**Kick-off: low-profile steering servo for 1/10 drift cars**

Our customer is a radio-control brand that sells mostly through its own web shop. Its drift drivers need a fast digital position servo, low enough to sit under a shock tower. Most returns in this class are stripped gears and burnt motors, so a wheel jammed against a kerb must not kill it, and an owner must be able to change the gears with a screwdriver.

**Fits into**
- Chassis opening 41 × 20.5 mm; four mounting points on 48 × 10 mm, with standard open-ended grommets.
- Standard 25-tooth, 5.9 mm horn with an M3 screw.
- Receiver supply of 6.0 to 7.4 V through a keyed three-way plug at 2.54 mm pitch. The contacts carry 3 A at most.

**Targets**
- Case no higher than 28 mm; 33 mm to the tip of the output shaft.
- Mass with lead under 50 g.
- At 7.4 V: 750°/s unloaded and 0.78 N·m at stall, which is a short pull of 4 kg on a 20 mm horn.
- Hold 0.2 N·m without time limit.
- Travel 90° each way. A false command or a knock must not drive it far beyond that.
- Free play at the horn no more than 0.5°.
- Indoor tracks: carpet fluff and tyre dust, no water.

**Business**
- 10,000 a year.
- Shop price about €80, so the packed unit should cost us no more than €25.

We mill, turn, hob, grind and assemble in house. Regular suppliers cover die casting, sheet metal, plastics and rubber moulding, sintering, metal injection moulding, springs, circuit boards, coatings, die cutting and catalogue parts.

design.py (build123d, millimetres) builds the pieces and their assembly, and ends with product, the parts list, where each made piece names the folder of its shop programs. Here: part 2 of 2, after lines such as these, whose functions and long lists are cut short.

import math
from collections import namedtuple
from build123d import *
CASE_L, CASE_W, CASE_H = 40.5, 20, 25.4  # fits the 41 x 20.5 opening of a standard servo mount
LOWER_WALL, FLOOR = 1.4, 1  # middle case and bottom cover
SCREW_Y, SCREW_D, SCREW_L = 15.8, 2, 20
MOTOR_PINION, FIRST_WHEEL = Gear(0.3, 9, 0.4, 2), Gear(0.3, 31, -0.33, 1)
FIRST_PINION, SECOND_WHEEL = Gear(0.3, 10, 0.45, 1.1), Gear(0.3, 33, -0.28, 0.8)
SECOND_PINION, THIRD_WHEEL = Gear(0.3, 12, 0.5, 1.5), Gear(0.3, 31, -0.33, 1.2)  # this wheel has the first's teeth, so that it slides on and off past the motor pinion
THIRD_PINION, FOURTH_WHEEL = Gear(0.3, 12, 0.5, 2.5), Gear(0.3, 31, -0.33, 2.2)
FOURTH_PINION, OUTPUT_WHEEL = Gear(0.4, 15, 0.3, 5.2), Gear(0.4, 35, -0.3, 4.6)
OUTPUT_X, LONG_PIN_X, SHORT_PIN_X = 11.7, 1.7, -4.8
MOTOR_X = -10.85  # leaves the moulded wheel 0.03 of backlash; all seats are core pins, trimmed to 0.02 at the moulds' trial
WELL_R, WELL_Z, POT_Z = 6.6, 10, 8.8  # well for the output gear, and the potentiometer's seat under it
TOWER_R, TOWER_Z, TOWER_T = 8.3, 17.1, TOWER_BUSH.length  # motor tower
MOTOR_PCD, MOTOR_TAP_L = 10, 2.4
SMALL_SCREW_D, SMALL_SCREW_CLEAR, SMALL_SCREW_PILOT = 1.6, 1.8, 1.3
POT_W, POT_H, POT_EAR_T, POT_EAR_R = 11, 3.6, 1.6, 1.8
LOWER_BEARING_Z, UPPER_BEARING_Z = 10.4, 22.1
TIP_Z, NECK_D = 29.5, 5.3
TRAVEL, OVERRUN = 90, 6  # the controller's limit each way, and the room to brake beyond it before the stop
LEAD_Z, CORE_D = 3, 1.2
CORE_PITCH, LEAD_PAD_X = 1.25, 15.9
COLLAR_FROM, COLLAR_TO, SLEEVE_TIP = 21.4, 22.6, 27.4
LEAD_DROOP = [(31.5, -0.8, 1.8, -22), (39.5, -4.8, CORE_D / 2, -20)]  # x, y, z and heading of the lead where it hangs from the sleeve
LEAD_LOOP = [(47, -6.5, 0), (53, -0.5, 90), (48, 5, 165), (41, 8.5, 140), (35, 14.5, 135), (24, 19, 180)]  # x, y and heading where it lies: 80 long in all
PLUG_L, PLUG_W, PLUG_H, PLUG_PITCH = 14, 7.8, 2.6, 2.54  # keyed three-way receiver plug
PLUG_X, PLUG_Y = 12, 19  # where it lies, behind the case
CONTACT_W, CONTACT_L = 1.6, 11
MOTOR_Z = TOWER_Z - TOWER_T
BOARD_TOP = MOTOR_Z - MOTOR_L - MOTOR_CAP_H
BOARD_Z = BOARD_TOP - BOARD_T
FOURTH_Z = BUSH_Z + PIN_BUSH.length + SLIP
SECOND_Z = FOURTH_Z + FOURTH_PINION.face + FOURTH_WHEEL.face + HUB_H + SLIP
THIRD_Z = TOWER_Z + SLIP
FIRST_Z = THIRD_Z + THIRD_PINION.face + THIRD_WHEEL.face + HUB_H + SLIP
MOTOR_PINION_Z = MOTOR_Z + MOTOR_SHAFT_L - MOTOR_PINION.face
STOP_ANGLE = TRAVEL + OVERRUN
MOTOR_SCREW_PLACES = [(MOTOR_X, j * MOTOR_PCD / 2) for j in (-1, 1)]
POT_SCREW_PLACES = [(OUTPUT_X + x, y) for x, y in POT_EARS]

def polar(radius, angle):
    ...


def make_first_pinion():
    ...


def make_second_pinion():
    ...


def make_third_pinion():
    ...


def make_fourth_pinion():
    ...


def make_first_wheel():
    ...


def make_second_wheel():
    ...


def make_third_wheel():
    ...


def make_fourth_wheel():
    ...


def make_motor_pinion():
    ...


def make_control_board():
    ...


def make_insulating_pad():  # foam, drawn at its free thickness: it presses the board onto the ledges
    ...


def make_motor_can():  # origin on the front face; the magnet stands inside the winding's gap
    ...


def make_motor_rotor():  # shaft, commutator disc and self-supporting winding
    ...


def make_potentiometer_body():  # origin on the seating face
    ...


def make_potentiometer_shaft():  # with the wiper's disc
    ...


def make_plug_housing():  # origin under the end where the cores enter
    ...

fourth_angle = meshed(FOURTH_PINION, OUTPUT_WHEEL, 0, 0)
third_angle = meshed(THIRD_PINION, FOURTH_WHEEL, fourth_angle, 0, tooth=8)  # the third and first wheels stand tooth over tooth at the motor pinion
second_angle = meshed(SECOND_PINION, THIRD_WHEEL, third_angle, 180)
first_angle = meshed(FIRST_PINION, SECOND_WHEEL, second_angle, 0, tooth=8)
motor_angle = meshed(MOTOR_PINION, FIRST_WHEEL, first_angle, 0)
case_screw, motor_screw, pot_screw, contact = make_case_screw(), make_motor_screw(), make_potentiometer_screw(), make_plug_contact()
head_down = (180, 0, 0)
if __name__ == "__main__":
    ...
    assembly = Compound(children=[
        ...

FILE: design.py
        Location((LONG_PIN_X, 0, FOURTH_Z), fourth_angle) * make_fourth_pinion(),  # Fourth pinion-1
        Location((LONG_PIN_X, 0, FOURTH_Z + FOURTH_PINION.face), fourth_angle) * make_fourth_wheel(),  # Fourth wheel-1
        Location((SHORT_PIN_X, 0, THIRD_Z), third_angle) * make_third_pinion(),  # Third pinion-1
        Location((SHORT_PIN_X, 0, THIRD_Z + THIRD_PINION.face), third_angle) * make_third_wheel(),  # Third wheel-1
        Location((LONG_PIN_X, 0, SECOND_Z), second_angle) * make_second_pinion(),  # Second pinion-1
        Location((LONG_PIN_X, 0, SECOND_Z + SECOND_PINION.face), second_angle) * make_second_wheel(),  # Second wheel-1
        Location((SHORT_PIN_X, 0, FIRST_Z), first_angle) * make_first_pinion(),  # First pinion-1
        Location((SHORT_PIN_X, 0, FIRST_Z + FIRST_PINION.face), first_angle) * make_first_wheel(),  # First wheel-1
        Location((MOTOR_X, 0, MOTOR_PINION_Z), motor_angle) * make_motor_pinion(),  # Motor pinion-1
        Location((MOTOR_X, 0, MOTOR_Z)) * make_motor_can(),  # Motor can-1
        Location((MOTOR_X, 0, MOTOR_Z)) * make_motor_rotor(),  # Motor rotor-1
        *[Location((x, y, TOWER_Z)) * motor_screw for x, y in MOTOR_SCREW_PLACES],  # Motor screw
        Location((OUTPUT_X, 0, POT_Z)) * make_potentiometer_body(),  # Potentiometer body-1
        Location((OUTPUT_X, 0, POT_Z)) * make_potentiometer_shaft(),  # Potentiometer shaft-1
        *[Location((x, y, POT_Z - POT_EAR_T), head_down) * pot_screw for x, y in POT_SCREW_PLACES],  # Potentiometer screw
        Location((0, 0, BOARD_Z)) * make_control_board(),  # Control board-1
        Location((0, 0, FLOOR)) * make_insulating_pad(),  # Insulating pad-1
        Location((PLUG_X, PLUG_Y, 0)) * make_plug_housing(),  # Plug housing-1
        *[Location((PLUG_X - PLUG_L + 1, PLUG_Y + j * PLUG_PITCH, PLUG_H / 2)) * contact for j in (-1, 0, 1)],  # Plug contact
    ])

    def lead_core(j, finish):
        """One core from its pad through the sleeve and round to its contact: j is -1 ground, 0 supply, 1 signal."""
        def beside(x, y, z, heading, dip=0):
            dx, dy = polar(1, math.radians(heading))
            return ["case", [x - j * CORE_PITCH * dy, y + j * CORE_PITCH * dx, z], [dx, dy, -dip]]

        twist = 0.6 * CORE_D * (j >= 0)
        return {"d": CORE_D, "finish": finish, "through": [
            beside(LEAD_PAD_X, 0, BOARD_TOP + CORE_D / 2, 0),
            *[beside(x, 0, LEAD_Z, 0) for x in (CASE_L / 2 - LOWER_WALL, SLEEVE_TIP - 0.5)],
            *[beside(x, y, z + twist, heading, 0.2 * (z > CORE_D)) for x, y, z, heading in LEAD_DROOP],
            *[beside(x, y, CORE_D / 2, heading) for x, y, heading in LEAD_LOOP],
            *[["case", [x, PLUG_Y - j * PLUG_PITCH, PLUG_H / 2], [-1, 0, 0]] for x in (PLUG_X + 1, PLUG_X - PLUG_L + CONTACT_L)]]}

    def hinge(name, x, z, **more):
        return {"name": name, "type": "hinge", "on": "case", "moves": name, "at": [x, 0, z], "axis": [0, 0, 1], **more}

    def mesh(follows, drive, pinion, wheel, between):
        return {"follows": follows, "drive": drive, "ratio": -wheel.teeth / pinion.teeth, "between": between}

    def drop(*copies, way=1):
        return {"put": list(copies), "from": [0, 0, way], "travel": 30}

    def compound(name):
        return {"group": f"{name.lower()} gear", "steps": [{"put": [f"{name} pinion-1"]}, drop(f"{name} wheel-1")]}

    def made(folder, material, finish):
        return {"folder": folder, "material": material, "finish": finish}

    def screw_thread(d, pitch, length):
        return [{"male": True, "d": d, "pitch": pitch, "from": [0, 0, 0], "to": [0, 0, -length]}]

    resin, black = "PBT-GF30", "#26272a plastic"
    motor = "coreless motor 15 x 13, shaft 1.2, 7.4 V, 22500 rpm, 8 mN m and 2.6 A at stall"
    pot = "servo potentiometer 11 mm, 5k linear, 220 deg, D shaft 2.5, board legs"
    bearing = "ball bearing MR106, 6 x 10 x 2.5"
    plug = "servo lead, 3 x 0.3 mm2, with keyed 3-way plug, 2.54 pitch, 3 A"
    product = {
        "name": "Low-profile steering servo",
        "yearly": 10000,
        "pieces": {
            "Top case": made("top_case", resin, black),
            "Middle case": made("middle_case", resin, black),
            "Bottom cover": made("bottom_cover", resin, black),
            "Lead sleeve": made("lead_sleeve", "rubber EPDM", "black rubber"),
            "Output gear": made("output_gear", "aluminium 7075-T6", "aluminium"),
            "Coupler": made("coupler", "acetal (POM)", "white plastic"),
            "Pin bush": made("pin_bush", "brass C360", "brass"),
            "Tower bush": made("tower_bush", "brass C360", "brass"),
            "Long roof bush": made("long_roof_bush", "brass C360", "brass"),
            "Short roof bush": made("short_roof_bush", "brass C360", "brass"),
            "Long pin": made("long_pin", "bearing steel 100Cr6", "steel"),
            "Short pin": made("short_pin", "bearing steel 100Cr6", "steel"),
            "Fourth pinion": made("fourth_pinion", "alloy steel 42CrMo4", "steel"),
            "Fourth wheel": made("fourth_wheel", "alloy steel 42CrMo4", "steel"),
            "Third pinion": made("third_pinion", "alloy steel 42CrMo4", "steel"),
            "Third wheel": made("third_wheel", "alloy steel 42CrMo4", "steel"),
            "Second pinion": made("second_pinion", "alloy steel 42CrMo4", "steel"),
            "Second wheel": made("second_wheel", "alloy steel 42CrMo4", "steel"),
            "First pinion": made("first_pinion", "alloy steel 42CrMo4", "steel"),
            "First wheel": made("first_wheel", "acetal (POM)", "white plastic"),
            "Motor pinion": made("motor_pinion", "brass C360", "brass"),
            "Control board": made("control_board", "FR4", "green plastic"),
            "Insulating pad": made("insulating_pad", "foam", "dark grey foam"),
            "Motor can": {"bought": motor, "material": "steel", "finish": "nickel", "grams": 12.1,
                          "threads": [{"male": False, "d": SMALL_SCREW_D, "pitch": 0.35, "from": [0, y, 0], "to": [0, y, -MOTOR_TAP_L]} for _, y in MOTOR_SCREW_PLACES]},
            "Motor rotor": {"bought": motor, "material": "copper", "finish": "copper", "grams": 1.8},
            "Potentiometer body": {"bought": pot, "material": "PBT-GF30", "finish": "dark green plastic", "grams": 1.2},
            "Potentiometer shaft": {"bought": pot, "material": "stainless steel", "finish": "steel", "grams": 0.4},
            "Bearing inner ring": {"bought": bearing, "material": "bearing steel", "finish": "steel", "grams": 0.22},
            "Bearing outer ring": {"bought": bearing, "material": "bearing steel", "finish": "steel", "grams": 0.38},
            "Stop pin": {"bought": "hardened dowel pin 2 m6 x 8, steel, ISO 8734", "material": "hardened steel, 60 HRC", "finish": "ground steel", "grams": 0.2},
            "Case screw": {"bought": "pan head thread-forming screw 2 x 20, cross recess, low head", "material": "steel", "finish": "blackened steel", "grams": 0.5, "threads": screw_thread(SCREW_D, -0.6, SCREW_L)},
            "Motor screw": {"bought": "ISO7045 M1.6x3"},
            "Potentiometer screw": {"bought": "TAPPING 1.6x6"},
            "Plug housing": {"bought": plug, "material": "PA6", "finish": "black plastic", "grams": 0.25},
            "Plug contact": {"bought": plug, "material": "phosphor bronze", "finish": "gold", "grams": 0.1},
        },
        "bodies": {
            "case": ["Middle case-1"],
            "output": ["Output gear-1", "Stop pin-1", "Coupler-1", "Potentiometer shaft-1", "Bearing outer ring-1", "Bearing inner ring-2"],
            "fourth gear": ["Fourth pinion-1", "Fourth wheel-1"],
            "third gear": ["Third pinion-1", "Third wheel-1"],
            "second gear": ["Second pinion-1", "Second wheel-1"],
            "first gear": ["First pinion-1", "First wheel-1"],
            "rotor": ["Motor rotor-1", "Motor pinion-1"],
        },
        "joins": [
            *[[f"{name} wheel-1", f"{name} pinion-1", "press"] for name in ("First", "Second", "Third", "Fourth")],
            ["Motor pinion-1", "Motor rotor-1", "press"],
            ["Stop pin-1", "Output gear-1", "press"],
            ["Coupler-1", "Output gear-1", "press"],
            ["Potentiometer shaft-1", "Coupler-1", "press"],
            ["Bearing inner ring-1", "Middle case-1", "press"],
            ["Bearing outer ring-2", "Top case-1", "press"],
            ["Pin bush-1", "Middle case-1", "press"],
            ["Tower bush-1", "Middle case-1", "press"],
            ["Long roof bush-1", "Top case-1", "press"],
            ["Short roof bush-1", "Top case-1", "press"],
            ["Long pin-1", "Pin bush-1", "press"],
            ["Short pin-1", "Tower bush-1", "press"],
            ["Control board-1", "Motor can-1", "solder"],
            ["Control board-1", "Potentiometer body-1", "solder"],
        ],
        "joints": [
            hinge("output", OUTPUT_X, UPPER_BEARING_Z, range=[-TRAVEL, TRAVEL]),
            hinge("fourth gear", LONG_PIN_X, FOURTH_Z),
            hinge("third gear", SHORT_PIN_X, THIRD_Z),
            hinge("second gear", LONG_PIN_X, SECOND_Z),
            hinge("first gear", SHORT_PIN_X, FIRST_Z),
            hinge("rotor", MOTOR_X, MOTOR_Z),
        ],
        "stops": [{"joint": "output", "at": at, "between": ["Stop pin-1", "Top case-1"]} for at in (-STOP_ANGLE, STOP_ANGLE)],
        "couples": [  # 177 : 1 in all
            mesh("fourth gear", "output", FOURTH_PINION, OUTPUT_WHEEL, ["Fourth pinion-1", "Output gear-1"]),
            mesh("third gear", "fourth gear", THIRD_PINION, FOURTH_WHEEL, ["Third pinion-1", "Fourth wheel-1"]),
            mesh("second gear", "third gear", SECOND_PINION, THIRD_WHEEL, ["Second pinion-1", "Third wheel-1"]),
            mesh("first gear", "second gear", FIRST_PINION, SECOND_WHEEL, ["First pinion-1", "Second wheel-1"]),
            mesh("rotor", "first gear", MOTOR_PINION, FIRST_WHEEL, ["Motor pinion-1", "First wheel-1"]),
        ],
        # Rated: after 2 s of stall it folds the current back to 0.5 A, 0.7 W in the winding, which holds 0.2 N m for good.
        # Speed: 22500 rpm / 177 = 127 rpm unloaded, or 60 degrees in 0.08 s.
        "drives": [{"joint": "output", "by": ["Motor can-1", "Motor rotor-1"], "rated": 0.2, "peak": 0.82, "speed": 750, "brake": False}],
        "tools": [{"on": "Output gear-1", "at": [OUTPUT_X, 0, TIP_Z], "payload_kg": 4}],
        # Rails: VBAT, 6.0 to 7.4 V, 2.5 A at most, from the receiver by the red and black cores (3 A) to J1; +4V, 10 mA, from the regulator U2.
        # Motor: the four-transistor bridge Q1 to Q4, by its two terminals, soldered into the board at M1. The bridge returns through the shunt R9, which U1 reads to limit the current.
        # Potentiometer: +4V, ground and the controller's analogue input, by its three legs, soldered into the board at RV1.
        # Command: the white core, through R1 to the controller U1. There is no brake or stop button: cutting the supply removes the torque.
        "cables": [lead_core(-1, "black plastic"), lead_core(0, "#d8182a plastic"), lead_core(1, "white plastic")],
        "order": [
            {"put": ["Middle case-1"]},
            drop("Pin bush-1", "Tower bush-1"),
            drop("Long pin-1", "Short pin-1"),  # pressed in flush with the bushes' feet, which are backed from below
            drop("Bearing inner ring-1", "Bearing outer ring-1"),  # pressed by its inner ring
            drop("Potentiometer body-1", "Potentiometer shaft-1", way=-1),
            drop("Potentiometer screw-1", "Potentiometer screw-2", way=-1),
            {"group": "motor", "steps": [{"put": ["Motor can-1", "Motor rotor-1"]}, drop("Motor pinion-1")]},  # the shaft backed from below
            drop("@motor", way=-1),
            drop("Motor screw-1", "Motor screw-2"),  # with threadlocker
            {"group": "output gear", "steps": [{"put": ["Output gear-1"]}, {"put": ["Stop pin-1"], "from": [1, 0, 0], "travel": 10}, drop("Coupler-1", way=-1)]},
            drop("@output gear"),  # turned until the coupler finds the shaft's flat, the potentiometer backed from below; then set to mid-travel
            compound("Fourth"), drop("@fourth gear"),
            compound("Third"), drop("@third gear"),
            compound("Second"), drop("@second gear"),
            compound("First"), drop("@first gear"),
            {"group": "top", "steps": [{"put": ["Top case-1"]}, drop("Long roof bush-1", "Short roof bush-1", way=-1),
                                       drop("Bearing inner ring-2", "Bearing outer ring-2", way=-1)]},  # pressed by its outer ring, up to the shoulder
            drop("@top"),  # teeth and pins greased; it slides onto journal and pins, and lifts off again for a gear change
            drop("Control board-1", way=-1),  # the motor's terminals and the potentiometer's pointed legs come through their holes and are soldered from below
            drop("Lead sleeve-1", way=-1),  # sleeve and plug come in with the board, on the lead that is already soldered to it
            drop("Plug housing-1", "Plug contact-1", "Plug contact-2", "Plug contact-3"),
            drop("Insulating pad-1", way=-1),
            drop("Bottom cover-1", way=-1),
            drop(*[f"Case screw-{k}" for k in (1, 4, 2, 3)], way=-1),
        ],
        "show": [
            {"move": {"output": 60}, "seconds": 1},
            {"move": {"output": -60}, "seconds": 1.5},
            {"move": {"output": 25}, "seconds": 0.6},
            {"move": {"output": -15}, "seconds": 0.4},
            {"move": {"output": 85}, "seconds": 1},
            {"move": {"output": -85}, "seconds": 1.2},
            {"move": {"output": 0}, "seconds": 0.8},
        ],
        "tolerances": {"Motor pinion": {"features": [{"at": [0, 0, MOTOR_PINION.face / 2], "size": "H6", "ra": 0.8}]}},
        "stands": False,
        "mounted": ["Top case-1"],  # by its lugs
        "spec": {"grams": 43, "volts": 7.4, "mates": [["Output gear-1", "M3"]], "loads": [{"joint": "output", "newton_metres": 0.78}]},
    }
